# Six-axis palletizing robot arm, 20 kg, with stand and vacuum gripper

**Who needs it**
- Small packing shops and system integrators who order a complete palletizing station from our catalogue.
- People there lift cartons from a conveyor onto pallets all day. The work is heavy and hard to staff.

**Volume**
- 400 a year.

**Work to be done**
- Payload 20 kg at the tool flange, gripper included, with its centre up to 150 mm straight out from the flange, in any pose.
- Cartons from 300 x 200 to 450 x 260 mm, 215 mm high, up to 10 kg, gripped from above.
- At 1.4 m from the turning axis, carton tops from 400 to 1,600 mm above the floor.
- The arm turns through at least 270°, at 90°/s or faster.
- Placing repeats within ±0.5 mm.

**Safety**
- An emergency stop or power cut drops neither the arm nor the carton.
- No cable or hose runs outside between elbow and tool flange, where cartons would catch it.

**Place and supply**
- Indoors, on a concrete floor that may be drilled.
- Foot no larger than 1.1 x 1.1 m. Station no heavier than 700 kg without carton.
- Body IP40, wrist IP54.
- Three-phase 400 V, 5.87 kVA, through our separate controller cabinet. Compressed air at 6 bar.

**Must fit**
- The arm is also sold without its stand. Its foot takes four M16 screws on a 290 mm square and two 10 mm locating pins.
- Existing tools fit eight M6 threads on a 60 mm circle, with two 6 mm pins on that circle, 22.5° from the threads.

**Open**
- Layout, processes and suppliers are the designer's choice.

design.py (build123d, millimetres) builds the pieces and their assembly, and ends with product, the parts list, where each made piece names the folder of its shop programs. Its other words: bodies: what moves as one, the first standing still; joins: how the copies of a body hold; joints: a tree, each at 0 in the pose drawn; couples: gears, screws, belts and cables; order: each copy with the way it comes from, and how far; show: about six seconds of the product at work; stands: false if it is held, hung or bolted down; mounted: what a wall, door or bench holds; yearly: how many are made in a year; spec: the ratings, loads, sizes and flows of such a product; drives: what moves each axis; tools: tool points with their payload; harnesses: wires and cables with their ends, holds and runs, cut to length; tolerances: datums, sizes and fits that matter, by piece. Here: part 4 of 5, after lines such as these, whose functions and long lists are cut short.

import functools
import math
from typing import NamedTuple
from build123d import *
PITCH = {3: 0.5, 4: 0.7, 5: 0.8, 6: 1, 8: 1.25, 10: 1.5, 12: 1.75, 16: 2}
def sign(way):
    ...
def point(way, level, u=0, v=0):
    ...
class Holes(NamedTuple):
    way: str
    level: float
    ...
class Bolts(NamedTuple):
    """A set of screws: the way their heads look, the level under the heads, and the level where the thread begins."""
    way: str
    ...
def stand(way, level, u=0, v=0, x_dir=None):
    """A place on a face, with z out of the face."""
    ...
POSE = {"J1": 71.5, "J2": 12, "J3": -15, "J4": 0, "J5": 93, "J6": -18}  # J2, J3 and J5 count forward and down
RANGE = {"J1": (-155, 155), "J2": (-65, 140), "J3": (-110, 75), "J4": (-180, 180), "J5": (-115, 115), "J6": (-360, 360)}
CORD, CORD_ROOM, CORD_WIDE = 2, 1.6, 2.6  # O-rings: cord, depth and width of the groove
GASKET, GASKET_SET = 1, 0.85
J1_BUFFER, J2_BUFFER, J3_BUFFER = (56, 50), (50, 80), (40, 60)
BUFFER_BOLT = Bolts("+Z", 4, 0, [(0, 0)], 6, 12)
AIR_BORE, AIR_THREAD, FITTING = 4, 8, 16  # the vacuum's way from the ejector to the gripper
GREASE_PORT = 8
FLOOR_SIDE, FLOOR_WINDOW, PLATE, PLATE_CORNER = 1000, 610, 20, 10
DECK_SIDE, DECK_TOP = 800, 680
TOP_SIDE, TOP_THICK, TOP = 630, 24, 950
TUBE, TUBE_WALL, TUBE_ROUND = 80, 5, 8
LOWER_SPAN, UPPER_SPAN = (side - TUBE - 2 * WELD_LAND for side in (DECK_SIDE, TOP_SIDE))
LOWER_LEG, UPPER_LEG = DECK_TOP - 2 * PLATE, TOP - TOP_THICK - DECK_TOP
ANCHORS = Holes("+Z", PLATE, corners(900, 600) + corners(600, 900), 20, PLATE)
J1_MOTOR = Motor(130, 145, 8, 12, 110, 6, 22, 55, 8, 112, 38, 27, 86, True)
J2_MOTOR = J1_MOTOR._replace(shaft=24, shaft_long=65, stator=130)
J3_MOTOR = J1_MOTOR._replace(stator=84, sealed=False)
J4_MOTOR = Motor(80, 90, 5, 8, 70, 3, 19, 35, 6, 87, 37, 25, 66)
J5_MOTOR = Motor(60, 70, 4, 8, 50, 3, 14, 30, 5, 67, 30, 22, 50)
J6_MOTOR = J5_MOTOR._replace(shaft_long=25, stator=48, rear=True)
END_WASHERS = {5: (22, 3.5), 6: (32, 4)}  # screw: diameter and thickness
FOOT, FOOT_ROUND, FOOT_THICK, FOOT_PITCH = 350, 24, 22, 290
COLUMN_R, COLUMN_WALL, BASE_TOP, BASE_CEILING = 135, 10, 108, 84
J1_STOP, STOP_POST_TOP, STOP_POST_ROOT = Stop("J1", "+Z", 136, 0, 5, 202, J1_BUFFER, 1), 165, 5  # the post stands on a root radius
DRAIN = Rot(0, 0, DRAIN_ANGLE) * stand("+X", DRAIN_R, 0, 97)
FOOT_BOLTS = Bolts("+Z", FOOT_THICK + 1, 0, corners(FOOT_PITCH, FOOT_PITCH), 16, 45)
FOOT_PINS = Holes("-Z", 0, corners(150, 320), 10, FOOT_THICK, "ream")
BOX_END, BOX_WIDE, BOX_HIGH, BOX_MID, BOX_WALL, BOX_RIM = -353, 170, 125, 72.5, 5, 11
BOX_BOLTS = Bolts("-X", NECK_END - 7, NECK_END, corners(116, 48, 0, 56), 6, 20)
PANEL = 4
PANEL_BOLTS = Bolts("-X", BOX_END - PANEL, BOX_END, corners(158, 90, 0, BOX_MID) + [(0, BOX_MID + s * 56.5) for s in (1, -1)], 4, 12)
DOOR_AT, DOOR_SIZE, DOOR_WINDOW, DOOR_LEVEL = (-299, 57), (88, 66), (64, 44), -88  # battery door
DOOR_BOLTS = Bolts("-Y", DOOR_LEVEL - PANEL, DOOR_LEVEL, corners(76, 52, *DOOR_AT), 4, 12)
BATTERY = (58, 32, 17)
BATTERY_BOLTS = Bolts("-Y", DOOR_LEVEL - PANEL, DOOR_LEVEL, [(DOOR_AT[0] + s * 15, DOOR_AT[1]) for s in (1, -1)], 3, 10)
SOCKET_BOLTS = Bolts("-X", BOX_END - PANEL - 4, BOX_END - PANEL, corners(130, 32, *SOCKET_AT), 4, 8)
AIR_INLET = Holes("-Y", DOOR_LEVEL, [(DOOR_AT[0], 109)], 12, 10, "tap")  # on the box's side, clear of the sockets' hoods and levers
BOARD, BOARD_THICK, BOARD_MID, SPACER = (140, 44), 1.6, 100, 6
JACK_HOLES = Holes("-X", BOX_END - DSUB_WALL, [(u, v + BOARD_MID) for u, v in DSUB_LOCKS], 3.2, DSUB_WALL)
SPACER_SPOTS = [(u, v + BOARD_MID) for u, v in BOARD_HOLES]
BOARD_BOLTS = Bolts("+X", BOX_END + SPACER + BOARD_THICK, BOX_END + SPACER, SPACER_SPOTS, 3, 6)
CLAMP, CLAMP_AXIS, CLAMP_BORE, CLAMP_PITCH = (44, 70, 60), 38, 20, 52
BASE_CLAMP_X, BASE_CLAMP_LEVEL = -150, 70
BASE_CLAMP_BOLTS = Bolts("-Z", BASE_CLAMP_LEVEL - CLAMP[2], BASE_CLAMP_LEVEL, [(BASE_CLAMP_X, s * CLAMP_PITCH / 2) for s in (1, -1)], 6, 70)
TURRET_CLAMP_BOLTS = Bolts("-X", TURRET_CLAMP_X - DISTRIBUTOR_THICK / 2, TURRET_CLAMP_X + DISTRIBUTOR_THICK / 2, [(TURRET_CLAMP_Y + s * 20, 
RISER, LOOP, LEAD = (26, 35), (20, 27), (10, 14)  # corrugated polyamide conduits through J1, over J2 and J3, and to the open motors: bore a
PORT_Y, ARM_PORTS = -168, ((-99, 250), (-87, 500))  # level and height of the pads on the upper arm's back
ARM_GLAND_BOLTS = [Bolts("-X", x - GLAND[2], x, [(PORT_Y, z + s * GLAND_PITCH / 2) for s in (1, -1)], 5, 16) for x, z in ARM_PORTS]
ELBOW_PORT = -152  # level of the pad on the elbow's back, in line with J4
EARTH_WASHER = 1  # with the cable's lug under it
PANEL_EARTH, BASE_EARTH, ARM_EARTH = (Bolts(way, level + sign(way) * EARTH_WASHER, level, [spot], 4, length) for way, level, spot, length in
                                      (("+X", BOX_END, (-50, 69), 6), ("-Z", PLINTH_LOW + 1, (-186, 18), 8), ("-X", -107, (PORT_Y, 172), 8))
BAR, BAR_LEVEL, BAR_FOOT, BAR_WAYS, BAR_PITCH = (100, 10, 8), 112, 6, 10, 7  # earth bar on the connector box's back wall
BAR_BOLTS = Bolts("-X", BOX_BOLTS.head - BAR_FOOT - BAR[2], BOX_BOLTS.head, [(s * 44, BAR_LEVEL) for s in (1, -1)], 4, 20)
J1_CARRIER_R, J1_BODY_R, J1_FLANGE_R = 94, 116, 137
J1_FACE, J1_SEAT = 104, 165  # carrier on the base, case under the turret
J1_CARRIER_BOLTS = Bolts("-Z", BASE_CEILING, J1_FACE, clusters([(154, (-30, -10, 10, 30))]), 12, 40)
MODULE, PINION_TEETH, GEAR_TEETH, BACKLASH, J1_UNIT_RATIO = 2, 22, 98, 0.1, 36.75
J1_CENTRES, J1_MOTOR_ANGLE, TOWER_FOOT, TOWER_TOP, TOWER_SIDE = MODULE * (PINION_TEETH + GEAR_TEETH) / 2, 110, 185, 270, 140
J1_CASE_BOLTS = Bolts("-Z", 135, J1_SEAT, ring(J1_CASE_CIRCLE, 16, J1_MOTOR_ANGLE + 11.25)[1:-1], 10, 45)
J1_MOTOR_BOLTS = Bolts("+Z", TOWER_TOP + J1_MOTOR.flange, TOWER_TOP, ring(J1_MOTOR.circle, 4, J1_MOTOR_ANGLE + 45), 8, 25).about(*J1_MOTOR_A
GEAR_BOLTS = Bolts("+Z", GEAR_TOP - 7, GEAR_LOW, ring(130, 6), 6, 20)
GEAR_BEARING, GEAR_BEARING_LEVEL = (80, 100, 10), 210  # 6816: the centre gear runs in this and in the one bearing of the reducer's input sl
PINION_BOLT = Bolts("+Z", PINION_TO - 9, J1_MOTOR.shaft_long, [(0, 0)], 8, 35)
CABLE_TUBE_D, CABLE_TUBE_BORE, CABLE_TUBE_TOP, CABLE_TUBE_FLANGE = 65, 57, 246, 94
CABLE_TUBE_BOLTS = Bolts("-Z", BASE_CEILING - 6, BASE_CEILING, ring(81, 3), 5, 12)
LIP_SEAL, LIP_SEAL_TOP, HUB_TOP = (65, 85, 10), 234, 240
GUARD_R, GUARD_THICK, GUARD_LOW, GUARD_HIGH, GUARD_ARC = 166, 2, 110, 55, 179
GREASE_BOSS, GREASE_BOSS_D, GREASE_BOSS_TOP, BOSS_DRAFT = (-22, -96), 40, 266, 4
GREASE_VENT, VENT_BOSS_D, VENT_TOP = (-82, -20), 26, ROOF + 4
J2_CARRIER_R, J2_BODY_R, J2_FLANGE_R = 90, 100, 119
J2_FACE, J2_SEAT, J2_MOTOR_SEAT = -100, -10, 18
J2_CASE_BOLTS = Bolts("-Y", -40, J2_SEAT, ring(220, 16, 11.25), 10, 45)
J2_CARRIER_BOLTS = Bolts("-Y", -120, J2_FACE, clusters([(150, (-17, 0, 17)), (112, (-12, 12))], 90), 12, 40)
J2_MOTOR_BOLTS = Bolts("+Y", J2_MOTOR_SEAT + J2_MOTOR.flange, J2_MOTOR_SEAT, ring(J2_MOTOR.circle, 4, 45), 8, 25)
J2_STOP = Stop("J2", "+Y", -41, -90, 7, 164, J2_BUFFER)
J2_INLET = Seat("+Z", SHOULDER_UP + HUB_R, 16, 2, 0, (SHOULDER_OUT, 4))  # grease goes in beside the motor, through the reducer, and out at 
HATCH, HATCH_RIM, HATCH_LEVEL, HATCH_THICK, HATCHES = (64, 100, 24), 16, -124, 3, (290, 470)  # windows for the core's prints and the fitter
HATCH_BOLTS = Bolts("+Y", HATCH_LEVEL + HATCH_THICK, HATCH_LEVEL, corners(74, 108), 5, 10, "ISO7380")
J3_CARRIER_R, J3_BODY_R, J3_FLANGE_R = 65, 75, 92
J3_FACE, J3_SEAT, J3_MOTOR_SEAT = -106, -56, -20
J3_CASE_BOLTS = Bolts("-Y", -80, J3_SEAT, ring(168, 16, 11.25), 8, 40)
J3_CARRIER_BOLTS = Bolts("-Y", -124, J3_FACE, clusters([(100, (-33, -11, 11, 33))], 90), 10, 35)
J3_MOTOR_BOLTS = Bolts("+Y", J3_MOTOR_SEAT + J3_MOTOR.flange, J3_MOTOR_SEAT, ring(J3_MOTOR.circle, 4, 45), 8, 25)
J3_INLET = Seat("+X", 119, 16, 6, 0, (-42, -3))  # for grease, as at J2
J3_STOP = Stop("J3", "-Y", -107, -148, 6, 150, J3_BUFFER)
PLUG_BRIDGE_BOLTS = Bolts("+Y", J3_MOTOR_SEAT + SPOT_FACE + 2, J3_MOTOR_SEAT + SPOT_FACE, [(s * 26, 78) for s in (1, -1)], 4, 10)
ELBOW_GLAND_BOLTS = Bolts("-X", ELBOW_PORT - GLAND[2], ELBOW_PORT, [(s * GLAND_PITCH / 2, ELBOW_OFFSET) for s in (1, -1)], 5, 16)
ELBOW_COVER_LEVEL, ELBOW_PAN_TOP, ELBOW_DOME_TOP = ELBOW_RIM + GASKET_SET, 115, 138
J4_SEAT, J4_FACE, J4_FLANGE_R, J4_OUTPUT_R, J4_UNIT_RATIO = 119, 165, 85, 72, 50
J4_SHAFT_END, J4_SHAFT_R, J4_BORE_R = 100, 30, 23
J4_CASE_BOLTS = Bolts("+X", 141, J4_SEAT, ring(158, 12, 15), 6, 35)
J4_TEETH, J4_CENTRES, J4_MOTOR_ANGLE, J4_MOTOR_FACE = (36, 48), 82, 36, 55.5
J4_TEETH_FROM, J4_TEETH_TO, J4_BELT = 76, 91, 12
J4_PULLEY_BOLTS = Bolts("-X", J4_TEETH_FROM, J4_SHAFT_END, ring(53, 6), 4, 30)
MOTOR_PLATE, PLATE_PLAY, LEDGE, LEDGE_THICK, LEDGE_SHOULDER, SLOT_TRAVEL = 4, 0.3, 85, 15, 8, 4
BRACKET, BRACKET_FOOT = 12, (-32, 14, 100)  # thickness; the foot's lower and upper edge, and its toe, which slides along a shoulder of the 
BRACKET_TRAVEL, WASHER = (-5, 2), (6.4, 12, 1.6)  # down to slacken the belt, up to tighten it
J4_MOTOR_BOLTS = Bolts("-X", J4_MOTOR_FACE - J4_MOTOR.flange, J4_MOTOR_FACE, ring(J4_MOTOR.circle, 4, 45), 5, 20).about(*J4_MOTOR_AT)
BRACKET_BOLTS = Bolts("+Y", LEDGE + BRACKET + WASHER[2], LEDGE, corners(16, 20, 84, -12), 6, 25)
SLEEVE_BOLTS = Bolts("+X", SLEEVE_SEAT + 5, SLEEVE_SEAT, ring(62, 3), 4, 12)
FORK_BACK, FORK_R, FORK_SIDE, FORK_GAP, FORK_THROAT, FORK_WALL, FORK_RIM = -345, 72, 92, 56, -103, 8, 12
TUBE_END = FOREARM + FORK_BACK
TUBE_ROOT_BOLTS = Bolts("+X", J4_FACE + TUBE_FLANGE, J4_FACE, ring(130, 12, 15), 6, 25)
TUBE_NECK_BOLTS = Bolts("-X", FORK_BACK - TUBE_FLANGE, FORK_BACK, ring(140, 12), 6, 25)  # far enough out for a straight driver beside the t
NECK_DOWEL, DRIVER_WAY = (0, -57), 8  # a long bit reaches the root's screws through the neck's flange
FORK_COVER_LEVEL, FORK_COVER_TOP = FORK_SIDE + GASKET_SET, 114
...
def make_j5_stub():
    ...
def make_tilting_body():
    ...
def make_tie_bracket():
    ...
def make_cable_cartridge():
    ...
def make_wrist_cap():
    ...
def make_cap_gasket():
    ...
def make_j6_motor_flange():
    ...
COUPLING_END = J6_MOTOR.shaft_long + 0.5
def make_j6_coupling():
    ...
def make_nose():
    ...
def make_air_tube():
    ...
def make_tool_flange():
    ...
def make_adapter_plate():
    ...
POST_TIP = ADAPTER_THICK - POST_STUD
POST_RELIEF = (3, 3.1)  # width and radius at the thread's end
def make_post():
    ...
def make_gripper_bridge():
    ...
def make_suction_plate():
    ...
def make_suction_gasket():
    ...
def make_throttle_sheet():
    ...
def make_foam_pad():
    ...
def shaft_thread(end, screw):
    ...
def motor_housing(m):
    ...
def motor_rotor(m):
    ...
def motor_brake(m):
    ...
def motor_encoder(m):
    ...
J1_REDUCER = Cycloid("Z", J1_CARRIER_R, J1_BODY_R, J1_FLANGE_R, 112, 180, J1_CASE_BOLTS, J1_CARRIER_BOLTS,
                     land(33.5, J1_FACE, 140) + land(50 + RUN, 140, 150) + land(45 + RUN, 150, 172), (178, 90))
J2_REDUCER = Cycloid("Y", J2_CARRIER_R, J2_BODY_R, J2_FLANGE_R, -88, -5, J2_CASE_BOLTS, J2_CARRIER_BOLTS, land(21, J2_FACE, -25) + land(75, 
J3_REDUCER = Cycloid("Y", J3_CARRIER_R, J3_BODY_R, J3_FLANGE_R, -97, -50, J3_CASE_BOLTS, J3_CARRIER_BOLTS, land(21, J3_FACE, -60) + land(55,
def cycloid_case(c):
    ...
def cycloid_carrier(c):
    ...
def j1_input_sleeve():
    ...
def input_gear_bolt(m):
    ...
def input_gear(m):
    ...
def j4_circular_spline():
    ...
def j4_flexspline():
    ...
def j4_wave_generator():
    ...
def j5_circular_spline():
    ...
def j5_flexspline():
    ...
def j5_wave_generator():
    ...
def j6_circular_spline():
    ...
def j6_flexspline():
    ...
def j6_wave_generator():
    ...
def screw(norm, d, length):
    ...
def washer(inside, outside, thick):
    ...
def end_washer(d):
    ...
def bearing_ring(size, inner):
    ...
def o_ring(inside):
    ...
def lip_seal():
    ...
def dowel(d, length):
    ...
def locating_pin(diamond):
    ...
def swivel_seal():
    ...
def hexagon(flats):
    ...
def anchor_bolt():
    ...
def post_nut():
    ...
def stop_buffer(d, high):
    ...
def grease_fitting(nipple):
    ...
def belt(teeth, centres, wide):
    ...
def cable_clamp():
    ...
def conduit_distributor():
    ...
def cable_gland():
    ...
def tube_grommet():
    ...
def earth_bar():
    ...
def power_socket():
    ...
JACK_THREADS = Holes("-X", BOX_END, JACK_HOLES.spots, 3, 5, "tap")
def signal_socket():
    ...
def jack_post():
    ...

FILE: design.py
def air_inlet():
    with BuildPart() as union:
        lathe_work("Z", land(5, -FITTING, -AIR_INLET.depth, -0.5) + land(AIR_INLET.d / 2, -AIR_INLET.depth, 0) + land(5.5, 0, FITTING, 0, -0.5))
        prism("Z", hexagon(14), 0, 4)
        drill(Holes("+Z", FITTING, [(0, 0)], AIR_BORE, 2 * FITTING))
    return union.part


def battery_pack():
    with BuildPart() as pack:
        prism("Y", rect(*BATTERY[:2], 3, *DOOR_AT), DOOR_LEVEL, DOOR_LEVEL + BATTERY[2])
        drill(BATTERY_BOLTS.tapped())
    return pack.part


SPACER_THREAD = Holes("+Z", SPACER, [(0, 0)], 3, 5)


def board_spacer():
    with BuildPart() as spacer:
        prism("Z", hexagon(5.5), 0, SPACER)
        prism("Z", discs(3), 0, -PANEL)
        drill(SPACER_THREAD)
    return spacer.part


def air_fitting(elbow=False):
    with BuildPart() as fitting:
        lathe_work("Z", land(AIR_THREAD / 2, -6, 0) + land(5.5, 0, FITTING, 0, -0.5))
        if elbow:
            prism("X", discs(10, (0, FITTING - 6)), 0, FITTING)
            drill(Holes("+X", FITTING, [(0, FITTING - 6)], AIR_BORE, FITTING))
        drill(Holes("-Z", -6, [(0, 0)], AIR_BORE + 1, FITTING + (3 if elbow else 6)))
    return fitting.part


EJECTOR_TOP = EJECTOR_AT[1] + EJECTOR[1] / 2


def ejector():
    with BuildPart() as unit:
        prism("Y", rect(*EJECTOR[:2], 3, *EJECTOR_AT), EJECTOR_BOLTS.joint, EJECTOR_BOLTS.head)
        drill(EJECTOR_BOLTS.clear(), EXHAUST, Holes("+Z", EJECTOR_TOP, [EJECTOR_PORTS["vacuum"], EJECTOR_PORTS["air"]], AIR_BORE, 12))
    return unit.part


SILENCER_STEM, SILENCER_SEAL = FORK_R + EXHAUST.level + 2, (12, 18, 2.4)


def silencer():
    with BuildPart() as unit:
        lathe_work("Z", land(EXHAUST.d / 2, -8, SILENCER_STEM, -0.6) + land(9, SILENCER_STEM, SILENCER_STEM + 10, 0, -2))
        drill(Holes("-Z", -8, [(0, 0)], 8, SILENCER_STEM + 15))
    return unit.part


FILTER_OUTLET = Holes("-X", PAN_TOP - FILTER[2], [(0, FILTER_Z)], AIR_THREAD, 8, "tap")


def vacuum_filter():
    with BuildPart() as unit:
        long, wide, high = FILTER
        prism("X", rect(long, wide, 3, 0, FILTER_Z), PAN_TOP, FILTER_BOLTS.head)
        prism("X", rect(long - 22, wide, 3, 0, FILTER_Z), FILTER_BOLTS.head, PAN_TOP - high)
        turned("Z", [(0, FILTER_Z), (9, FILTER_Z), (9, FILTER_Z + 42, 2), (0, FILTER_Z + 42)], (PAN_TOP - high / 2, 12))  # bowl
        drill(FILTER_BOLTS.clear(), FILTER_OUTLET, Holes("+X", PAN_TOP, FILTER_OUTLET.spots, 6, high, sunk=(VACUUM_PORT, 10)),
              Holes("+X", PAN_TOP, FILTER_OUTLET.spots, VACUUM_PORT + 2 + 2 * CORD_WIDE, CORD_ROOM))
    return unit.part


def carton():
    with BuildPart() as box:
        prism("X", rect(*CARTON[:2]), CARTON_TOP, CARTON_TOP + CARTON[2])
    return box.part


# ---------------------------------------------------------------- where screws and seals go
EARTHS = [(BASE, PANEL_EARTH), (BASE, BASE_EARTH), (ARM, ARM_EARTH)]
J4_INPUT = DRUM * stand("-X", J4_SHAFT_END)
J5_INPUT = FORK * stand("-Y", J5_SEAT)


def end_bolt(m):
    return Bolts("+Z", m.shaft_long + 0.5 + END_WASHERS[m.end_screw][1], m.shaft_long, [(0, 0)], m.end_screw, 12, "ISO10642")


def set_of(body, *sets):
    """Screws of one size: their body, their catalogue name and their places."""
    b = sets[0][1]
    return body, (b.norm, b.d, b.length), [frame * place for frame, bolts in sets for place in bolts.places()]


SCREWS = {
    "Foot screw": set_of("base", (BASE, FOOT_BOLTS)),
    "Box screw": set_of("base", (BASE, BOX_BOLTS)),
    "Panel screw": set_of("base", (BASE, PANEL_BOLTS)),
    "Door screw": set_of("base", (BASE, DOOR_BOLTS)),
    "Holder screw": set_of("base", (BASE, BATTERY_BOLTS)),
    "Socket screw": set_of("base", (BASE, SOCKET_BOLTS)),
    "Earth screw": set_of("base", EARTHS[0]),
    "Base earth screw": set_of("base", EARTHS[1]),
    "Earth bar screw": set_of("base", (BASE, BAR_BOLTS)),
    "Hand hole screw": set_of("base", (BASE, HAND_COVER_BOLTS)),
    "Arm earth screw": set_of("upper arm", EARTHS[2]),
    "Board screw": set_of("base", (BASE, BOARD_BOLTS)),
    "Base clamp screw": set_of("base", (BASE, BASE_CLAMP_BOLTS)),
    "Cable tube screw": set_of("base", (BASE, CABLE_TUBE_BOLTS)),
    "J1 carrier screw": set_of("base", (BASE, J1_CARRIER_BOLTS)),
    "J1 buffer screw": set_of("base", *[(BASE * seat, BUFFER_BOLT) for seat in J1_STOP.seats]),
    "Centre gear screw, thread lock": set_of("J1 input", (TURRET * Rot(0, 0, J1_MOTOR_ANGLE), GEAR_BOLTS)),
    "J1 pinion screw, thread lock": set_of("J1 rotor", (MOTOR_1, PINION_BOLT)),
    "J1 case screw": set_of("turret", (TURRET, J1_CASE_BOLTS)),
    "J1 motor screw": set_of("turret", (TURRET, J1_MOTOR_BOLTS)),
    "Guard screw, thread lock": set_of("turret", *[(TURRET * place, Bolts("+Z", GUARD_THICK, 0, [(0, 0)], 5, 10, "ISO7380")) for place in GUARD_SCREWS]),
    "Turret clamp screw": set_of("turret", (TURRET, TURRET_CLAMP_BOLTS)),
    "J2 case screw": set_of("turret", (SHOULDER, J2_CASE_BOLTS)),
    "J2 motor screw": set_of("turret", (SHOULDER, J2_MOTOR_BOLTS)),
    "J2 buffer screw": set_of("turret", *[(SHOULDER * seat, BUFFER_BOLT) for seat in J2_STOP.seats]),
    "J2 input screw, thread lock": set_of("J2 rotor", (MOTOR_2, input_gear_bolt(J2_MOTOR))),
    "J2 carrier screw": set_of("upper arm", (ARM, J2_CARRIER_BOLTS)),
    "J3 carrier screw": set_of("upper arm", (ARM_TOP, J3_CARRIER_BOLTS)),
    "Arm gland screw": set_of("upper arm", *[(ARM, bolts) for bolts in ARM_GLAND_BOLTS]),
    "Hatch screw, thread lock": set_of("upper arm", *[(ARM, HATCH_BOLTS.about(0, z)) for z in HATCHES]),
    "J3 case screw": set_of("elbow", (ELBOW, J3_CASE_BOLTS)),
    "J3 motor screw": set_of("elbow", (ELBOW, J3_MOTOR_BOLTS)),
    "J3 buffer screw": set_of("elbow", *[(ELBOW * seat, BUFFER_BOLT) for seat in J3_STOP.seats]),
    "J3 input screw, thread lock": set_of("J3 rotor", (MOTOR_3, input_gear_bolt(J3_MOTOR))),
    "Elbow gland screw": set_of("elbow", (ELBOW, ELBOW_GLAND_BOLTS)),
    "Plug bridge screw": set_of("elbow", (ELBOW, PLUG_BRIDGE_BOLTS)),
    "Elbow cover screw": set_of("elbow", (ELBOW, ELBOW_COVER_BOLTS)),
    "J4 case screw": set_of("elbow", (DRUM, J4_CASE_BOLTS)),
    "J4 motor screw": set_of("elbow", (DRUM, J4_MOTOR_BOLTS)),
    "J4 bracket screw, thread lock": set_of("elbow", (DRUM, BRACKET_BOLTS)),
    "J4 pulley screw, thread lock": set_of("J4 input", (DRUM, J4_PULLEY_BOLTS)),
    "J4 end screw, thread lock": set_of("J4 rotor", (MOTOR_4, end_bolt(J4_MOTOR))),
    "Sleeve screw, thread lock": set_of("forearm", (FORE, SLEEVE_BOLTS)),
    "Tube root screw": set_of("forearm", (FORE, TUBE_ROOT_BOLTS)),
    "Tube neck screw": set_of("forearm", (FORK, TUBE_NECK_BOLTS)),
    "J5 case screw": set_of("forearm", (FORK, J5_CASE_BOLTS)),
    "J5 motor screw": set_of("forearm", (FORK, J5_MOTOR_BOLTS)),
    "J5 plate screw, thread lock": set_of("forearm", (FORK, J5_PLATE_BOLTS)),
    "Stub screw, thread lock": set_of("forearm", (FORK, STUB_BOLTS)),
    "Tie bridge screw": set_of("forearm", (FORK, TIE_BOLTS)),
    "Ejector screw, thread lock": set_of("forearm", (FORK, EJECTOR_BOLTS)),
    "Wrist cover screw": set_of("forearm", *[(FORK, bolts) for bolts in FORK_COVER_BOLTS]),
    "J5 end screw, thread lock": set_of("J5 rotor", (MOTOR_5, end_bolt(J5_MOTOR))),
    "J5 pulley screw, thread lock": set_of("J5 input", (J5_INPUT, end_bolt(J5_MOTOR))),
    "J5 output screw": set_of("wrist", (WRIST, J5_OUTPUT_BOLTS)),
    "Tie bracket screw, thread lock": set_of("wrist", (WRIST, STAY_BOLTS)),
    "Cartridge screw, thread lock": set_of("wrist", (WRIST, CARTRIDGE_BOLTS)),
    "Cap screw": set_of("wrist", (WRIST, CAP_BOLTS)),
    "J6 motor screw": set_of("wrist", (WRIST, J6_MOTOR_BOLTS)),
    "J6 case screw": set_of("wrist", (WRIST, J6_CASE_BOLTS)),
    "Nose screw": set_of("wrist", (WRIST, NOSE_BOLTS)),
    "J6 end screw, thread lock": set_of("J6 rotor", (MOTOR_6, end_bolt(J6_MOTOR))),
    "Coupling screw, thread lock": set_of("J6 rotor", (MOTOR_6, CAM_BOLTS)),
    "Flange screw, thread lock": set_of("tool", (FLANGE, FLANGE_BOLTS)),
    "Adapter screw": set_of("tool", (TOOL, TOOL_BOLTS)),
    "Post screw, thread lock": set_of("tool", (TOOL, POST_BOLTS)),
    "Bridge screw, thread lock": set_of("tool", (TOOL, PAN_BOLTS)),
    "Filter screw, thread lock": set_of("tool", (TOOL, FILTER_BOLTS)),

    "Sheet screw, thread lock": set_of("tool", (TOOL, THROTTLE_BOLTS)),
}
MID = CORD_ROOM / 2
O_RINGS = {  # body, bore, places
    "J1 outer O-ring": ("base", J1_REDUCER.cords[0], [BASE * Pos(0, 0, J1_FACE + MID)]),
    "J1 inner O-ring": ("base", J1_REDUCER.cords[1], [BASE * Pos(0, 0, J1_FACE + MID)]),
    "Tube O-ring": ("base", CABLE_TUBE_D, [BASE * Pos(0, 0, BASE_CEILING + MID)]),
    "J1 case O-ring": ("turret", 2 * J1_BODY_R, [TURRET * Pos(0, 0, J1_SEAT + MID)]),
    "J1 pilot O-ring": ("turret", J1_MOTOR.pilot, [MOTOR_1 * Pos(0, 0, MID)]),
    "J2 case O-ring": ("turret", 2 * J2_BODY_R, [SHOULDER * stand("-Y", J2_SEAT + MID)]),
    "J2 pilot O-ring": ("turret", J2_MOTOR.pilot, [MOTOR_2 * Pos(0, 0, MID)]),
    "J2 outer O-ring": ("upper arm", J2_REDUCER.cords[0], [ARM * stand("-Y", J2_FACE + MID)]),
    "J2 inner O-ring": ("upper arm", J2_REDUCER.cords[1], [ARM * stand("-Y", J2_FACE + MID)]),
    "J3 inner O-ring": ("upper arm", J3_REDUCER.cords[1], [ARM_TOP * stand("-Y", J3_FACE + MID)]),
    "J3 outer O-ring": ("upper arm", J3_REDUCER.cords[0], [ARM_TOP * stand("-Y", J3_FACE + MID)]),
    "J3 case O-ring": ("elbow", 2 * J3_BODY_R, [ELBOW * stand("-Y", J3_SEAT + MID)]),
    "J3 pilot O-ring": ("elbow", J3_MOTOR.pilot, [MOTOR_3 * Pos(0, 0, MID)]),
    "Air O-ring": ("wrist", AIR_TUBE, [WRIST * stand("+X", J6_SEAT - AIR_TUBE_GLAND[1] / 2, *AIR_AT)]),
    "Flange O-ring": ("tool", 10, [TOOL * stand("+X", -MID)]),
    "Filter O-ring": ("tool", VACUUM_PORT + 3, [TOOL * stand("+X", PAN_TOP - MID, 0, FILTER_Z)]),
}


def copies(piece, places):
    return [place * piece for place in places]


def screws(name):
    return copies(screw(*SCREWS[name][1]), SCREWS[name][2])


def o_rings(name):
    return copies(o_ring(O_RINGS[name][1]), O_RINGS[name][2])


def four_sides(place):
    return [Rot(0, 0, angle) * place for angle in range(0, 360, 90)]


BOARD_PLACE = BASE * stand("+X", BOX_END + SPACER, 0, BOARD_MID)
GREASE_INLETS = [TURRET * Pos(*GREASE_BOSS, GREASE_BOSS_TOP), *(frame * stand(s.way, floor_of(s), *s.spot) for frame, s in ((TURRET, J2_INLET), (ELBOW, J3_INLET)))]
GREASE_OUTLETS = [TURRET * Pos(*GREASE_VENT, VENT_TOP), ARM * stand("-Y", J2_CARRIER_BOLTS.head), ARM_TOP * stand("-Y", J3_CARRIER_BOLTS.head)]
J5_PULLEY_PLACE = FORK * stand("+Y", J5_PULLEY_END - J5_PULLEY.start)  # flange outward: each belt runs between opposite flanges
GASKET_IN = (GASKET - GASKET_SET) / 2

if __name__ == "__main__":
    assembly = Compound(children=[
        Location() * make_floor_plate(),  # Floor plate-1
        *copies(anchor_bolt(), [Pos(*spot, PLATE) for spot in ANCHORS.spots]),  # Anchor bolt
        *copies(make_lower_leg(), four_sides(Pos(LOWER_SPAN / 2, LOWER_SPAN / 2, PLATE + LOWER_LEG / 2))),  # Lower leg
        *copies(make_lower_rail(), [p for z in (PLATE + TUBE / 2, DECK_TOP - PLATE - TUBE / 2) for p in four_sides(Pos(LOWER_SPAN / 2, 0, z) * Rot(90, 0, 0))]),  # Lower rail
        Pos(0, 0, DECK_TOP - PLATE) * make_deck(),  # Deck-1
        *copies(make_upper_leg(), four_sides(Pos(UPPER_SPAN / 2, UPPER_SPAN / 2, DECK_TOP + UPPER_LEG / 2))),  # Upper leg
        *copies(make_upper_rail(), four_sides(Pos(UPPER_SPAN / 2, 0, TOP - TOP_THICK - TUBE / 2) * Rot(90, 0, 0))),  # Upper rail
        BASE * make_top_plate(),  # Top plate-1
        BASE * make_hand_hole_cover(),  # Hand hole cover-1
        BASE * Pos(*FOOT_PINS.spots[0]) * locating_pin(False),  # Foot dowel-1
        BASE * stand("+Z", 0, *FOOT_PINS.spots[2], (*FOOT_PINS.spots[0], 0)) * locating_pin(True),  # Diamond pin-1
        *copies(washer(17, 30, 3), [BASE * Pos(*spot, FOOT_THICK - 2) for spot in FOOT_BOLTS.spots]),  # Foot washer
        BASE * make_base(),  # Base-1
        BASE * make_connector_box(),  # Connector box-1
        BASE * make_connector_plate(),  # Connector plate-1
        BASE * power_socket(),  # Power socket-1
        BASE * stand(AIR_INLET.way, AIR_INLET.level, *AIR_INLET.spots[0]) * air_inlet(),  # Air inlet-1
        BASE * earth_bar(),  # Earth bar-1
        BASE * signal_socket(),  # Signal socket-1
        *copies(jack_post(), [BASE * stand("-X", JACK_HOLES.level, *spot) for spot in JACK_HOLES.spots]),  # Jack post
        *copies(washer(4.3, 8, EARTH_WASHER), [frame * stand(b.way, b.joint, *b.spots[0]) for frame, b in EARTHS]),  # Earth washer
        *copies(board_spacer(), [BASE * stand("+X", BOX_END, *spot) for spot in SPACER_SPOTS]),  # Board spacer
        BOARD_PLACE * make_encoder_board(),  # Encoder board-1
        BASE * make_battery_door(),  # Battery door-1
        BASE * battery_pack(),  # Backup battery-1
        BASE * stand("-Z", BASE_CLAMP_LEVEL, BASE_CLAMP_X) * cable_clamp(),  # Cable clamp-1
        BRANCH * conduit_distributor(),  # Conduit distributor-1
        *copies(cable_gland(), [*(ARM * stand("-X", x, PORT_Y, z, (0, 0, 1)) for x, z in ARM_PORTS), ELBOW * stand("-X", ELBOW_PORT, *J4_AT)]),  # Cable gland
        *copies(stop_buffer(*J1_BUFFER), [BASE * seat for seat in J1_STOP.seats]),  # Stop buffer
        *copies(stop_buffer(*J2_BUFFER), [SHOULDER * seat for seat in J2_STOP.seats]),  # Shoulder buffer
        *copies(stop_buffer(*J3_BUFFER), [ELBOW * seat for seat in J3_STOP.seats]),  # Elbow buffer
        *copies(grease_fitting(True), GREASE_INLETS),  # Grease nipple
        *copies(grease_fitting(False), GREASE_OUTLETS),  # Grease plug
        BASE * DRAIN * grease_fitting(False),  # Drain plug-1
        BASE * make_cable_tube(),  # Cable tube-1
        BASE * Pos(0, 0, CABLE_TUBE_TOP) * tube_grommet(),  # Tube grommet-1
        BASE * cycloid_carrier(J1_REDUCER),  # J1 reducer carrier-1
        TURRET * cycloid_case(J1_REDUCER),  # J1 reducer case-1
        TURRET * Rot(0, 0, J1_MOTOR_ANGLE) * j1_input_sleeve(),  # J1 input sleeve-1
        TURRET * Rot(0, 0, J1_MOTOR_ANGLE) * make_centre_gear(),  # Centre gear-1
        TURRET * Pos(0, 0, GEAR_BEARING_LEVEL) * bearing_ring(GEAR_BEARING, True),  # Gear bearing inner ring-1
        TURRET * Pos(0, 0, GEAR_BEARING_LEVEL) * bearing_ring(GEAR_BEARING, False),  # Gear bearing outer ring-1
        TURRET * Pos(0, 0, LIP_SEAL_TOP - LIP_SEAL[2]) * lip_seal(),  # Lip seal-1
        TURRET * make_turret(),  # Turret-1
        *copies(make_j1_guard(), [TURRET * Rot(0, 0, angle) for angle in (90, 270)]),  # J1 guard
        MOTOR_1 * motor_housing(J1_MOTOR),  # J1 motor-1
        MOTOR_1 * motor_rotor(J1_MOTOR),  # J1 rotor-1
        MOTOR_1 * motor_brake(J1_MOTOR),  # J1 brake-1
        MOTOR_1 * motor_encoder(J1_MOTOR),  # J1 encoder-1
        MOTOR_1 * make_j1_pinion(),  # J1 pinion-1
        MOTOR_2 * motor_housing(J2_MOTOR),  # J2 motor-1
        MOTOR_2 * motor_rotor(J2_MOTOR),  # J2 rotor-1
        MOTOR_2 * motor_brake(J2_MOTOR),  # J2 brake-1
        MOTOR_2 * motor_encoder(J2_MOTOR),  # J2 encoder-1
        MOTOR_2 * input_gear(J2_MOTOR),  # J2 input gear-1
        SHOULDER * cycloid_case(J2_REDUCER),  # J2 reducer case-1
        ARM * cycloid_carrier(J2_REDUCER),  # J2 reducer carrier-1
        ARM * make_upper_arm(),  # Upper arm-1
        *copies(make_arm_hatch(), [ARM * Pos(0, 0, z) for z in HATCHES]),  # Arm hatch
        ARM_TOP * cycloid_carrier(J3_REDUCER),  # J3 reducer carrier-1
        ELBOW * cycloid_case(J3_REDUCER),  # J3 reducer case-1
        MOTOR_3 * motor_housing(J3_MOTOR),  # J3 motor-1
        MOTOR_3 * motor_rotor(J3_MOTOR),  # J3 rotor-1
        MOTOR_3 * motor_brake(J3_MOTOR),  # J3 brake-1
        MOTOR_3 * motor_encoder(J3_MOTOR),  # J3 encoder-1
        MOTOR_3 * input_gear(J3_MOTOR),  # J3 input gear-1
        ELBOW * make_elbow_housing(),  # Elbow housing-1
        ELBOW * make_plug_bridge(),  # Plug bridge-1
        ELBOW * stand("-Y", ELBOW_COVER_LEVEL + GASKET_IN) * make_elbow_gasket(),  # Elbow gasket-1
        ELBOW * make_elbow_cover(),  # Elbow cover-1
        MOTOR_4 * motor_housing(J4_MOTOR),  # J4 motor-1
        MOTOR_4 * motor_rotor(J4_MOTOR),  # J4 rotor-1
        MOTOR_4 * motor_brake(J4_MOTOR),  # J4 brake-1
        MOTOR_4 * motor_encoder(J4_MOTOR),  # J4 encoder-1
        DRUM * make_j4_motor_bracket(),  # J4 motor bracket-1
        *copies(washer(*WASHER), [DRUM * stand("+Y", LEDGE + BRACKET, *spot) for spot in BRACKET_BOLTS.spots]),  # Bracket washer
        MOTOR_4 * make_j4_motor_pulley(),  # J4 motor pulley-1
        MOTOR_4 * Pos(0, 0, J4_MOTOR_PULLEY.end) * end_washer(J4_MOTOR.end_screw),  # J4 end washer-1
        DRUM * stand("+X", (J4_TEETH_FROM + J4_TEETH_TO) / 2) * Rot(0, 0, J4_MOTOR_ANGLE) * belt(J4_TEETH, J4_CENTRES, J4_BELT),  # J4 belt-1
        J4_INPUT * make_j4_pulley(),  # J4 pulley-1
        DRUM * j4_wave_generator(),  # J4 wave generator-1
        DRUM * j4_circular_spline(),  # J4 circular spline-1
        FORE * j4_flexspline(),  # J4 flexspline-1
        FORE * make_j4_sleeve(),  # J4 sleeve-1
        FORE * make_forearm_tube(),  # Forearm tube-1
        FORE * stand("+X", TUBE_END - 9, *NECK_DOWEL) * dowel(6, 16),  # Neck dowel-1
        FORK * make_wrist_housing(),  # Wrist housing-1
        FORK * make_tie_bridge(),  # Tie bridge-1
        FORK * ejector(),  # Ejector-1
        FORK * stand("-Z", EXHAUST.level, *EXHAUST.spots[0]) * silencer(),  # Silencer-1
        FORK * stand("-Z", 0.2 - FORK_R, *EXHAUST.spots[0]) * washer(*SILENCER_SEAL),  # Silencer seal-1
        *copies(make_wrist_gasket(), [FORK * Rot(angle, 0, 0) * stand("-Y", FORK_COVER_LEVEL + GASKET_IN) for angle in (0, 180)]),  # Wrist gasket
        *copies(make_wrist_cover(), [FORK * Rot(angle, 0, 0) for angle in (0, 180)]),  # Wrist cover
        MOTOR_5 * motor_housing(J5_MOTOR),  # J5 motor-1
        MOTOR_5 * motor_rotor(J5_MOTOR),  # J5 rotor-1
        MOTOR_5 * motor_brake(J5_MOTOR),  # J5 brake-1
        MOTOR_5 * motor_encoder(J5_MOTOR),  # J5 encoder-1
        FORK * make_j5_motor_plate(),  # J5 motor plate-1
        MOTOR_5 * make_j5_motor_pulley(),  # J5 motor pulley-1
        *copies(end_washer(J5_MOTOR.end_screw), [MOTOR_5 * Pos(0, 0, J5_PULLEY.end), J5_INPUT * Pos(0, 0, J5_PULLEY.end), MOTOR_6 * Pos(0, 0, COUPLING_END)]),  # End washer
        FORK * stand("-Y", (J5_PULLEY_END + J5_SHOULDER) / 2, x_dir=(-1, 0, 0)) * belt(J5_TEETH, J5_CENTRES, J5_BELT),  # J5 belt-1
        J5_PULLEY_PLACE * make_j5_pulley(),  # J5 pulley-1
        J5_INPUT * j5_wave_generator(),  # J5 wave generator-1
        FORK * j5_circular_spline(),  # J5 circular spline-1
        WRIST * j5_flexspline(),  # J5 flexspline-1
        FORK * make_j5_stub(),  # J5 stub-1
        FORK * stand("-Y", BODY_SIDE) * bearing_ring(STUB_BEARING, True),  # Stub bearing inner ring-1
        WRIST * stand("-Y", BODY_SIDE) * bearing_ring(STUB_BEARING, False),  # Stub bearing outer ring-1
        WRIST * make_tilting_body(),  # Tilting body-1
        WRIST * make_tie_bracket(),  # Tie bracket-1
        WRIST * make_cable_cartridge(),  # Cable cartridge-1
        WRIST * stand("+X", CAP_LEVEL - GASKET_IN) * make_cap_gasket(),  # Cap gasket-1
        WRIST * make_wrist_cap(),  # Wrist cap-1
        MOTOR_6 * motor_housing(J6_MOTOR),  # J6 motor-1
        MOTOR_6 * motor_rotor(J6_MOTOR),  # J6 rotor-1
        MOTOR_6 * motor_brake(J6_MOTOR),  # J6 brake-1
        MOTOR_6 * motor_encoder(J6_MOTOR),  # J6 encoder-1
        WRIST * make_j6_motor_flange(),  # J6 motor flange-1
        MOTOR_6 * make_j6_coupling(),  # J6 coupling-1
        MOTOR_6 * j6_wave_generator(),  # J6 wave generator-1
        WRIST * j6_circular_spline(),  # J6 circular spline-1
        FLANGE * j6_flexspline(),  # J6 flexspline-1
        WRIST * make_nose(),  # Nose-1
        WRIST * Pos(0, *AIR_AT) * make_air_tube(),  # Air tube-1
        *copies(swivel_seal(), [WRIST * stand("+X", level) for level in SWIVEL_SEALS]),  # Swivel seal
        FLANGE * make_tool_flange(),  # Tool flange-1
        *copies(air_fitting(), [WRIST * stand("-X", J6_MOTOR_FACE, *AIR_FEED), TOOL * stand("-X", FILTER_OUTLET.level, 0, FILTER_Z)]),  # Air fitting
        TOOL * stand("+X", ADAPTER_THICK, x_dir=(0, 0, 1)) * air_fitting(True),  # Angle fitting-1
        *copies(dowel(FLANGE_PINS.d, 16), [TOOL * stand("+X", -8, *spot) for spot in FLANGE_PINS.spots]),  # Flange dowel
        TOOL * make_adapter_plate(),  # Adapter plate-1
        *copies(make_post(), [TOOL * Pos(0, *spot) for spot in POSTS]),  # Post
        *copies(post_nut(), [TOOL * stand("-X", 0, *spot) for spot in POSTS]),  # Post nut, thread lock
        TOOL * make_gripper_bridge(),  # Gripper bridge-1
        TOOL * make_suction_plate(),  # Suction plate-1
        TOOL * vacuum_filter(),  # Vacuum filter-1
        TOOL * stand("+X", PAN_LOW - GASKET_IN) * make_suction_gasket(),  # Suction gasket-1
        TOOL * make_throttle_sheet(),  # Throttle sheet-1
        TOOL * make_foam_pad(),  # Foam pad-1
        TOOL * carton(),  # Carton-1
        *o_rings("J1 outer O-ring"),  # J1 outer O-ring
        *o_rings("J1 inner O-ring"),  # J1 inner O-ring
        *o_rings("Tube O-ring"),  # Tube O-ring
        *o_rings("J1 case O-ring"),  # J1 case O-ring
        *o_rings("J1 pilot O-ring"),  # J1 pilot O-ring
        *o_rings("J2 case O-ring"),  # J2 case O-ring
        *o_rings("J2 pilot O-ring"),  # J2 pilot O-ring
        *o_rings("J2 outer O-ring"),  # J2 outer O-ring
        *o_rings("J2 inner O-ring"),  # J2 inner O-ring
        *o_rings("J3 inner O-ring"),  # J3 inner O-ring
        *o_rings("J3 outer O-ring"),  # J3 outer O-ring
        *o_rings("J3 case O-ring"),  # J3 case O-ring
        *o_rings("J3 pilot O-ring"),  # J3 pilot O-ring
        *o_rings("Air O-ring"),  # Air O-ring
        *o_rings("Flange O-ring"),  # Flange O-ring
        *o_rings("Filter O-ring"),  # Filter O-ring
        *screws("Foot screw"),  # Foot screw
        *screws("Box screw"),  # Box screw
        *screws("Panel screw"),  # Panel screw
        *screws("Door screw"),  # Door screw
        *screws("Holder screw"),  # Holder screw
        *screws("Socket screw"),  # Socket screw
        *screws("Earth screw"),  # Earth screw
        *screws("Base earth screw"),  # Base earth screw
        *screws("Earth bar screw"),  # Earth bar screw
        *screws("Hand hole screw"),  # Hand hole screw
        *screws("Arm earth screw"),  # Arm earth screw
        *screws("Board screw"),  # Board screw
        *screws("Base clamp screw"),  # Base clamp screw
        *screws("Cable tube screw"),  # Cable tube screw
        *screws("J1 carrier screw"),  # J1 carrier screw
        *screws("J1 buffer screw"),  # J1 buffer screw
        *screws("Centre gear screw, thread lock"),  # Centre gear screw, thread lock
        *screws("J1 pinion screw, thread lock"),  # J1 pinion screw, thread lock
        *screws("J1 case screw"),  # J1 case screw
        *screws("J1 motor screw"),  # J1 motor screw
        *screws("Guard screw, thread lock"),  # Guard screw, thread lock
        *screws("Turret clamp screw"),  # Turret clamp screw
        *screws("J2 case screw"),  # J2 case screw
        *screws("J2 motor screw"),  # J2 motor screw
        *screws("J2 buffer screw"),  # J2 buffer screw
        *screws("J2 input screw, thread lock"),  # J2 input screw, thread lock
        *screws("J2 carrier screw"),  # J2 carrier screw
        *screws("J3 carrier screw"),  # J3 carrier screw
        *screws("Arm gland screw"),  # Arm gland screw
        *screws("Hatch screw, thread lock"),  # Hatch screw, thread lock
        *screws("J3 case screw"),  # J3 case screw
        *screws("J3 motor screw"),  # J3 motor screw
        *screws("J3 buffer screw"),  # J3 buffer screw
        *screws("J3 input screw, thread lock"),  # J3 input screw, thread lock
        *screws("Elbow gland screw"),  # Elbow gland screw
        *screws("Plug bridge screw"),  # Plug bridge screw
        *screws("Elbow cover screw"),  # Elbow cover screw
        *screws("J4 case screw"),  # J4 case screw
        *screws("J4 motor screw"),  # J4 motor screw
        *screws("J4 bracket screw, thread lock"),  # J4 bracket screw, thread lock
        *screws("J4 pulley screw, thread lock"),  # J4 pulley screw, thread lock
        *screws("J4 end screw, thread lock"),  # J4 end screw, thread lock
        *screws("Sleeve screw, thread lock"),  # Sleeve screw, thread lock
        *screws("Tube root screw"),  # Tube root screw
        *screws("Tube neck screw"),  # Tube neck screw
        *screws("J5 case screw"),  # J5 case screw
        *screws("J5 motor screw"),  # J5 motor screw
        *screws("J5 plate screw, thread lock"),  # J5 plate screw, thread lock
        *screws("Stub screw, thread lock"),  # Stub screw, thread lock
        *screws("Tie bridge screw"),  # Tie bridge screw
        *screws("Wrist cover screw"),  # Wrist cover screw
        *screws("J5 end screw, thread lock"),  # J5 end screw, thread lock
        *screws("J5 pulley screw, thread lock"),  # J5 pulley screw, thread lock
        *screws("J5 output screw"),  # J5 output screw
        *screws("Tie bracket screw, thread lock"),  # Tie bracket screw, thread lock
        *screws("Cartridge screw, thread lock"),  # Cartridge screw, thread lock
        *screws("Cap screw"),  # Cap screw
        *screws("J6 motor screw"),  # J6 motor screw
        *screws("J6 case screw"),  # J6 case screw
        *screws("Nose screw"),  # Nose screw
        *screws("J6 end screw, thread lock"),  # J6 end screw, thread lock
        *screws("Coupling screw, thread lock"),  # Coupling screw, thread lock
        *screws("Flange screw, thread lock"),  # Flange screw, thread lock
        *screws("Adapter screw"),  # Adapter screw
        *screws("Post screw, thread lock"),  # Post screw, thread lock
        *screws("Bridge screw, thread lock"),  # Bridge screw, thread lock
        *screws("Ejector screw, thread lock"),  # Ejector screw, thread lock
        *screws("Filter screw, thread lock"),  # Filter screw, thread lock
        *screws("Sheet screw, thread lock"),  # Sheet screw, thread lock
    ])

# ---------------------------------------------------------------- the product
RED, BLACK, ANODISED, STEEL = "#cf1f24 paint", "#18191b paint", "#18191b anodised", "steel"
IRON, CAST_ALU, ALU, S235 = "ductile iron", "aluminium A356", "aluminium 6061-T6", "mild steel S235"
MADE = {
    **dict.fromkeys(["Floor plate", "Lower leg", "Lower rail", "Deck", "Upper leg", "Upper rail", "Top plate", "Connector plate", "Battery door"], (S235, BLACK)),
    "Base": (IRON, BLACK), "Connector box": (CAST_ALU, BLACK), "Encoder board": ("FR4", "green plastic"),
    "Turret": (IRON, RED), "Upper arm": (IRON, RED), "J1 guard": ("steel DC01", RED),
    **dict.fromkeys(["Centre gear", "J1 pinion"], ("case-hardening steel 16MnCr5", STEEL)),
    **dict.fromkeys(["Cable tube", "J5 stub", "J6 coupling"], ("steel C45", "blackened steel")),
    **dict.fromkeys(["Elbow housing", "Elbow cover", "Forearm tube", "Wrist housing", "Wrist cover", "Tilting body"], (CAST_ALU, RED)),  # the four links are heat-treated to T6
    **dict.fromkeys(["Wrist cap", "J6 motor flange", "Nose"], (ALU, RED)),
    **dict.fromkeys(["Elbow gasket", "Wrist gasket", "Cap gasket", "Suction gasket"], ("rubber NBR", "black rubber")),
    **dict.fromkeys(["J4 motor pulley", "J4 pulley", "J5 motor pulley", "J5 pulley"], (ALU, "anodised aluminium")),
    "J4 motor bracket": (ALU, "aluminium"), **dict.fromkeys(["J5 motor plate", "Tie bridge"], (S235, "zinc steel")),
    "J4 sleeve": ("acetal (POM)", "white plastic"), "Tool flange": ("alloy steel 42CrMo4", STEEL), "Post": ("stainless steel 303", "stainless steel"),
    **dict.fromkeys(["Adapter plate", "Gripper bridge", "Suction plate"], (ALU, ANODISED)),
    "Throttle sheet": ("aluminium 5052-H32", ANODISED), "Foam pad": ("foam", "black foam"),
    "Arm hatch": (S235, RED), **dict.fromkeys(["Plug bridge", "Tie bracket"], (S235, "zinc steel")), "Air tube": ("stainless steel 304", "stainless steel"),
    "Hand hole cover": (S235, BLACK), "Cable cartridge": ("PA12", "white plastic"),
}
SHAFT_SEALS = dict.fromkeys((1, 2, 3, 6), ", shaft oil seal")  # these motors' shafts stand in their reducers' grease
SERVOS = {n: f"AC servo motor {rating}, with 24 V holding brake {brake} N m{SHAFT_SEALS.get(n, '')} and 17-bit multi-turn absolute encoder" for n, rating, brake in (
    (1, "2 kW 9.55 N m", 13.7), (2, "3 kW 14.3 N m", 22), (3, "1 kW 4.77 N m", 13.7), (4, "750 W 2.39 N m", 3.2), (5, "400 W 1.27 N m", 1.5), (6, "200 W 0.64 N m", 1.5))}
MOTORS = {1: (J1_MOTOR, MOTOR_1, 8400), 2: (J2_MOTOR, MOTOR_2, 11500), 3: (J3_MOTOR, MOTOR_3, 6100), 4: (J4_MOTOR, MOTOR_4, 3000), 5: (J5_MOTOR, MOTOR_5, 1600), 6: (J6_MOTOR, MOTOR_6, 1200)}  # with grams
J2_RATIO, J3_RATIO = 128, 134
# Flanges and ratios follow units of these sizes, not one maker's catalogue; teeth, cranks and inner bearings aren't drawn
REDUCERS = {1: f"hollow cycloidal reducer of RV type, size 120, {J1_UNIT_RATIO}:1, 1180 N m, with main bearings and lip seal",
            2: f"cycloidal reducer of RV type, size 160, {J2_RATIO}:1, 1600 N m, with main bearings, lip seal and input gear",
            3: f"cycloidal reducer of RV type, size 60, {J3_RATIO}:1, 600 N m, with main bearings, lip seal and input gear",
            4: f"hollow strain wave reducer size 40, {J4_UNIT_RATIO}:1, sealed, with crossed roller bearing",
            5: f"strain wave reducer size 25, {J5_UNIT_RATIO}:1, sealed, with crossed roller bearing and input shaft",
            6: f"strain wave reducer size 20, {J6_UNIT_RATIO}:1, sealed, with crossed roller bearing"}


def at(frame, *xyz):
    return list((frame * Pos(*xyz)).position)


def toward(frame, way):
    return list((frame * Pos(point(way, sign(way)))).position - frame.position)


def every(name, count=0):
    return [f"{name}-{k + 1}" for k in range(count or len({**SCREWS, **O_RINGS}[name][2]))]


def one(*names):
    return [f"{name}-1" for name in names]


def bought(name, finish, grams, material=STEEL, tapped=(), studs=()):
    threads = [{"male": male, "d": h.d, "pitch": PITCH[h.d], "from": point(h.way, h.level, *spot), "to": point(h.way, h.level - sign(h.way) * h.depth, *spot)}
               for male, patterns in ((False, tapped), (True, studs)) for h in patterns for spot in h.spots]
    return {"bought": name, "finish": finish, "material": material, "grams": grams, **({"threads": threads} if threads else {})}


def stud(d, length):
    return [Holes("+Z", 0, [(0, 0)], d, length)]


def servo_pieces(n):
    m, _, grams = MOTORS[n]
    paint = RED if n < 3 else BLACK
    return {f"J{n} motor": bought(SERVOS[n], paint, 0.55 * grams), f"J{n} rotor": bought(SERVOS[n], STEEL, 0.24 * grams, tapped=[shaft_thread(m.shaft_long, m.end_screw)]),
            f"J{n} brake": bought(SERVOS[n], paint, 0.18 * grams), f"J{n} encoder": bought(SERVOS[n], RED, 0.03 * grams, "aluminium")}


PIECES = {
    **{name: {"folder": name.lower().replace(" ", "_"), "material": material, "finish": finish} for name, (material, finish) in MADE.items()},
    **{name: {"bought": "{} M{}x{}".format(*size), "finish": "blackened steel"} for name, (_, size, _) in SCREWS.items()},
    **{name: {"bought": f"ORING {d:g}x{CORD}"} for name, (_, d, _) in O_RINGS.items()},
    **{name: piece for n in MOTORS for name, piece in servo_pieces(n).items()},
    "J1 reducer case": bought(REDUCERS[1], STEEL, 11300), "J1 reducer carrier": bought(REDUCERS[1], STEEL, 11200, tapped=[J1_CARRIER_BOLTS.tapped()]),
    "J1 input sleeve": bought(REDUCERS[1], STEEL, 1800, tapped=[GEAR_BOLTS.tapped(12)]),
    "J2 reducer case": bought(REDUCERS[2], STEEL, 7300), "J2 reducer carrier": bought(REDUCERS[2], STEEL, 13600, tapped=[J2_CARRIER_BOLTS.tapped()]),
    "J2 input gear": bought(REDUCERS[2], STEEL, 480),
    "J3 reducer case": bought(REDUCERS[3], STEEL, 3500), "J3 reducer carrier": bought(REDUCERS[3], STEEL, 4900, tapped=[J3_CARRIER_BOLTS.tapped()]),
    "J3 input gear": bought(REDUCERS[3], STEEL, 440),
    "J4 circular spline": bought(REDUCERS[4], RED, 2000), "J4 flexspline": bought(REDUCERS[4], RED, 2500, tapped=[TUBE_ROOT_BOLTS.tapped(), SLEEVE_BOLTS.tapped()]),
    "J4 wave generator": bought(REDUCERS[4], STEEL, 900, tapped=[J4_PULLEY_BOLTS.tapped()]),
    "J5 circular spline": bought(REDUCERS[5], STEEL, 850), "J5 flexspline": bought(REDUCERS[5], STEEL, 550, tapped=[J5_OUTPUT_BOLTS.tapped()]),
    "J5 wave generator": bought(REDUCERS[5], STEEL, 300, tapped=[shaft_thread(J5_MOTOR.shaft_long, J5_MOTOR.end_screw)]),
    "J6 circular spline": bought(REDUCERS[6], STEEL, 620), "J6 flexspline": bought(REDUCERS[6], STEEL, 260, tapped=[FLANGE_BOLTS.tapped(12)]),
    "J6 wave generator": bought(REDUCERS[6], STEEL, 90),

    "Gear bearing inner ring": bought("ball bearing 6816, 80 x 100 x 10", STEEL, 70), "Gear bearing outer ring": bought("ball bearing 6816, 80 x 100 x 10", STEEL, 80),
    "Stub bearing inner ring": bought("ball bearing 6810-2RS, 50 x 65 x 7", STEEL, 24), "Stub bearing outer ring": bought("ball bearing 6810-2RS, 50 x 65 x 7", STEEL, 28),
    "Lip seal": bought("radial shaft seal 65 x 85 x 10", "black rubber", 45, "rubber NBR"),
    "J4 belt": bought(f"toothed belt HTD 375-5M-{J4_BELT}", "black rubber", 18, "rubber CR"), "J5 belt": bought(f"toothed belt HTD 575-5M-{J5_BELT}", "black rubber", 20, "rubber CR"),
    "J4 end washer": bought("countersunk shaft end washer 32 x 4 for M6", "blackened steel", 22), "End washer": bought("countersunk shaft end washer 22 x 3.5 for M5", "blackened steel", 9),
    "Earth washer": bought("serrated washer DIN 6798 A4.3", "zinc steel", 0.3),
    "Anchor bolt": bought("floor anchor bolt M16 with washer", "blackened steel", 90),
    "Foot dowel": bought("locating pin 10 x 26, round head", STEEL, 15), "Diamond pin": bought("locating pin 10 x 26, diamond head", STEEL, 13),
    "Flange dowel": {"bought": "ISO2338 6x16"}, "Neck dowel": {"bought": "ISO2338 6x16"}, "Bracket washer": {"bought": "ISO7089 M6"},
    "Foot washer": {"bought": "ISO7089 M16", "finish": "blackened steel"}, "Post nut, thread lock": {"bought": "ISO4032 M8"},
    **{name: bought("polyurethane stop buffer {} x {}, 95 Shore A, on a steel base".format(*size), finish, grams)  # its material is that of the base
       for name, size, finish, grams in (("Stop buffer", J1_BUFFER, "black plastic", 205), ("Shoulder buffer", J2_BUFFER, "#b81c20 plastic", 230), ("Elbow buffer", J3_BUFFER, "black plastic", 115))},
    "Drain plug": bought("screw plug M8 with taper thread", "zinc steel", 5, studs=stud(GREASE_PORT, 7)),
    "Grease nipple": bought("grease nipple DIN 71412 M8", "zinc steel", 6, studs=stud(GREASE_PORT, 7)),
    "Grease plug": bought("sealing screw plug M8", "zinc steel", 5, studs=stud(GREASE_PORT, 7)),
    "Cable clamp": bought(f"split holder for conduit {RISER[1]}, with strain relief {CLAMP_BORE} and swivel ring", "black plastic", 150, "PA6"),
    "Conduit distributor": bought(f"split T distributor for conduits {RISER[1]} and {LOOP[1]}, with strain relief, swivel ring, trumpet and a four-hole insert", "black plastic", 160, "PA6"),
    "Cable gland": bought(f"split flange gland for conduit {LOOP[1]}, with strain relief, swivel ring and trumpet", "black plastic", 45, "PA6"),
    "Tube grommet": bought(f"slit diaphragm grommet for a {CABLE_TUBE_BORE} bore and conduit {RISER[1]}", "black rubber", 18, "rubber NBR"),
    "Earth bar": bought(f"earth terminal bar, {BAR_WAYS} ways for 0.5 to 6 mm2, on metal feet", "nickel", 65, "brass"),
    "Power socket": bought("modular heavy-duty panel socket size 24B: 6 poles 690 V 40 A, 40 poles 500 V 16 A, and earth", "grey paint", 380, "aluminium"),
    "Signal socket": bought("D-sub 25 socket for boards, with threaded inserts", "nickel", 14, tapped=[JACK_THREADS]),
    "Jack post": bought("D-sub jack post 4-40 with M3 stud", "nickel", 1, "brass", studs=stud(3, 5.5)),
    "Air inlet": bought("bulkhead push-in union M12 for 6 mm hose", "nickel", 18, "brass", studs=stud(AIR_INLET.d, AIR_INLET.depth)),
    "Backup battery": bought("encoder backup battery, primary 3.6 V 5.2 Ah, fused, in a holder with a JST XH socket", "black plastic", 48, "ABS", [BATTERY_BOLTS.tapped()]),
    "Board spacer": bought("hexagon spacer M3 x 6, male and female", "brass", 1.5, "brass", [SPACER_THREAD], stud(3, PANEL)),
    "Air fitting": bought("push-in fitting M8 for 6 mm hose", "nickel", 9, "brass", studs=stud(AIR_THREAD, 6)),
    "Angle fitting": bought("swivel elbow push-in fitting M8 for 6 mm hose", "nickel", 14, "brass", studs=stud(AIR_THREAD, 6)),
    "Ejector": bought("compact vacuum ejector 6 bar 65 l/min, 24 V 3 W, with latching suction valve, blow-off valve, non-return valve and vacuum switch", "grey plastic", 190, "aluminium", [EXHAUST]),
    "Silencer": bought("sintered silencer M12 with long stem", "brass", 30, "brass", studs=stud(EXHAUST.d, 8)),
    "Silencer seal": bought("rubber sealing washer 12 x 18", "black rubber", 0.5, "rubber NBR"),
    "Vacuum filter": bought("flanged vacuum filter, 40 micron", "aluminium", 90, "aluminium", [FILTER_OUTLET]),
    "Swivel seal": bought("rotary seal 70 x 74.9 x 2.2, PTFE ring on a nitrile ring", "black rubber", 2, "rubber NBR"),
    "Carton": {**bought("carton with a rice cooker", "#d49a52 paint", 5000, "card"), "prop": True},
}
PIECES["Post"]["threads"] = [{"male": True, "d": POST_THREAD, "pitch": PITCH[POST_THREAD], "from": [POST_TIP, 0, 0], "to": [ADAPTER_THICK - POST_RELIEF[0], 0, 0]}]


def stator(n):
    return one(f"J{n} motor", f"J{n} brake", f"J{n} encoder")


BODIES = {
    "base": one("Floor plate", "Base"),
    "turret": one("Turret", "J1 reducer case", "J2 reducer case", "Gear bearing outer ring", "Lip seal", "Grease nipple", "Grease plug") + stator(1) + stator(2)
    + ["J1 guard-1", "J1 guard-2", "Conduit distributor-1", "Grease nipple-2", *every("Shoulder buffer", 2)],
    "upper arm": one("Upper arm", "J2 reducer carrier", "J3 reducer carrier") + every("Cable gland", 2) + every("Grease plug", 3)[1:] + ["Earth washer-3"] + every("Arm hatch", 2),
    "elbow": one("Elbow housing", "Elbow cover", "Elbow gasket", "J3 reducer case", "J4 circular spline", "J4 motor bracket", "J4 belt", "Plug bridge") + stator(3) + stator(4)
    + ["Cable gland-3", "Grease nipple-3"] + every("Elbow buffer", 2) + every("Bracket washer", 4),
    "forearm": one("Forearm tube", "Wrist housing", "Tie bridge", "J4 flexspline", "J4 sleeve", "J5 circular spline", "J5 motor plate", "J5 belt", "J5 stub", "Stub bearing inner ring") + stator(5)
    + one("Neck dowel", "Ejector", "Silencer", "Silencer seal") + every("Wrist cover", 2) + every("Wrist gasket", 2),
    "wrist": one("Tilting body", "J5 flexspline", "Stub bearing outer ring", "Wrist cap", "Cap gasket", "J6 motor flange", "J6 circular spline", "Nose", "Air fitting") + stator(6)
    + one("Tie bracket", "Cable cartridge", "Air tube") + every("Swivel seal", 2),
    "tool": one("Tool flange", "J6 flexspline", "Adapter plate", "Angle fitting", "Gripper bridge", "Suction plate", "Vacuum filter", "Suction gasket", "Throttle sheet", "Foam pad")
    + every("Flange dowel", 2) + every("Post", 4) + every("Post nut, thread lock", 4) + ["Air fitting-2", "Carton-1"],  # vacuum alone holds the carton
    "J1 input": one("Centre gear", "J1 input sleeve", "Gear bearing inner ring"), "J1 rotor": one("J1 rotor", "J1 pinion"),
    "J2 rotor": one("J2 rotor", "J2 input gear"), "J3 rotor": one("J3 rotor", "J3 input gear"),
    "J4 input": one("J4 wave generator", "J4 pulley"), "J4 rotor": one("J4 rotor", "J4 motor pulley", "J4 end washer"),
    "J5 input": one("J5 wave generator", "J5 pulley") + ["End washer-2"], "J5 rotor": one("J5 rotor", "J5 motor pulley", "End washer"),
    "J6 rotor": one("J6 rotor", "J6 coupling", "J6 wave generator") + ["End washer-3"],
}
for small, (carrier, _, _) in {**SCREWS, **O_RINGS}.items():
    BODIES[carrier] += every(small)


def hinge(name, on, moves, frame, way, level=0):
    limits = {"range": [end - POSE[name] for end in RANGE[name]]} if name in RANGE else {}
    return {"name": name, "type": "hinge", "on": on, "moves": moves, "at": at(frame, *point(way, level)), "axis": toward(frame, way), **limits}


def through_reducer(shaft, joint, ratio, *parts):
    return {"follows": shaft, "drive": joint, "ratio": ratio, "between": one(*parts), "unit": True}


def put(names, frame, way, travel=60):
    return {"put": [names] if isinstance(names, str) else names, "from": toward(frame, way), "travel": travel}


def led(names, frame, *moves):
    """A step with several straight moves, each a way and a length, from the place outward."""
    return {"put": names, "path": [[length * c for c in toward(frame, way)] for way, length in moves]}


def fit(name, which=slice(None)):
    """The step in which a set of screws goes in along its own axis."""
    _, size, places = SCREWS[name]
    return put(every(name)[which], places[which][0], "+Z", size[2] + 2)


def buffers(names, screw_name):
    """Each buffer and its screw go in square to their shoulder."""
    return [step for k, name in enumerate(names) for step in (put(name, SCREWS[screw_name][2][k], "+Z", 20), put(every(screw_name)[k], SCREWS[screw_name][2][k], "+Z", 90))]


def round_tube(name, way):
    """Screws that come in beside the forearm's tube, half from above and half from below."""
    return [led(every(name)[k:k + 6], FORE, (way, 30), (side, 120)) for k, side in ((0, "+Z"), (6, "-Z"))]


def group(name, *steps):
    return {"group": name, "steps": list(steps)}


def first(*names):
    return {"put": one(*names)}


def servo(n):
    return {"put": stator(n) + one(f"J{n} rotor")}


WORLD = Location()
LEGS, RAILS, SHORT_LEGS, SHORT_RAILS = every("Lower leg", 4), every("Lower rail", 8), every("Upper leg", 4), every("Upper rail", 4)
WELDS = [  # MIG fillets
    *([tube, "Floor plate-1"] for tube in LEGS + RAILS[:4]), *([tube, "Deck-1"] for tube in LEGS + RAILS[4:] + SHORT_LEGS), *([tube, "Top plate-1"] for tube in SHORT_LEGS + SHORT_RAILS),
    *([rail, legs[(k - end) % 4]] for rails, legs in ((RAILS, LEGS), (SHORT_RAILS, SHORT_LEGS)) for k, rail in enumerate(rails) for end in (0, 1))]
# Clamps, glands, grommet and earth screws go on loosely at their steps, and are opened and tightened when the harness is laid
# The J6 drive takes its hose just outside the tilting body, on slack that is drawn back before the ties are closed; its plugs go on through the cap's window
# The centre gear takes its bearing, and the forearm tube and the tool flange their dowels, alone on the press's anvil: no pressing force goes through their reducers
ORDER = [
    first("Floor plate"), put(LEGS, WORLD, "+Z"), *(put(RAILS[k:k + 3:2], WORLD, "+Z", 700) for k in (0, 1, 4, 5)), put("Deck-1", WORLD, "+Z"),
    put(SHORT_LEGS, WORLD, "+Z"), *(put(SHORT_RAILS[k::2], WORLD, "+Z", 120) for k in (0, 1)), put("Top plate-1", WORLD, "+Z"), put(every("Anchor bolt", 8) + one("Foot dowel", "Diamond pin"), WORLD, "+Z", 40),
    group("centre gear", first("Centre gear"), put(one("Gear bearing inner ring", "Gear bearing outer ring"), BASE, "+Z")),
    group("J1 reducer", first("J1 reducer case", "J1 reducer carrier", "J1 input sleeve"), put("@centre gear", BASE, "+Z"), fit("Centre gear screw, thread lock"),
          put("J1 case O-ring-1", BASE, "+Z", 80)),
    group("base", first("Base"), *buffers(every("Stop buffer", 2), "J1 buffer screw"), put("Drain plug-1", BASE * DRAIN, "+Z")),
    group("foot", first("Turret"), put("Lip seal-1", BASE, "-Z", 120), put("@J1 reducer", BASE, "-Z", 150), fit("J1 case screw"), put(every("J1 guard", 2), BASE, "-Z", 80),
          *(fit("Guard screw, thread lock", slice(k, k + 1)) for k in range(len(GUARD_SCREWS))), put(one("J1 outer O-ring", "J1 inner O-ring"), BASE, "-Z"),
          put("@base", BASE, "-Z"), fit("J1 carrier screw"), put("Tube O-ring-1", BASE, "-Z", 100), put("Cable tube-1", BASE, "-Z", 260), fit("Cable tube screw"),
          put(["Cable clamp-1", "Earth washer-2"], BASE, "-Z", 90), fit("Base clamp screw"), fit("Base earth screw")),
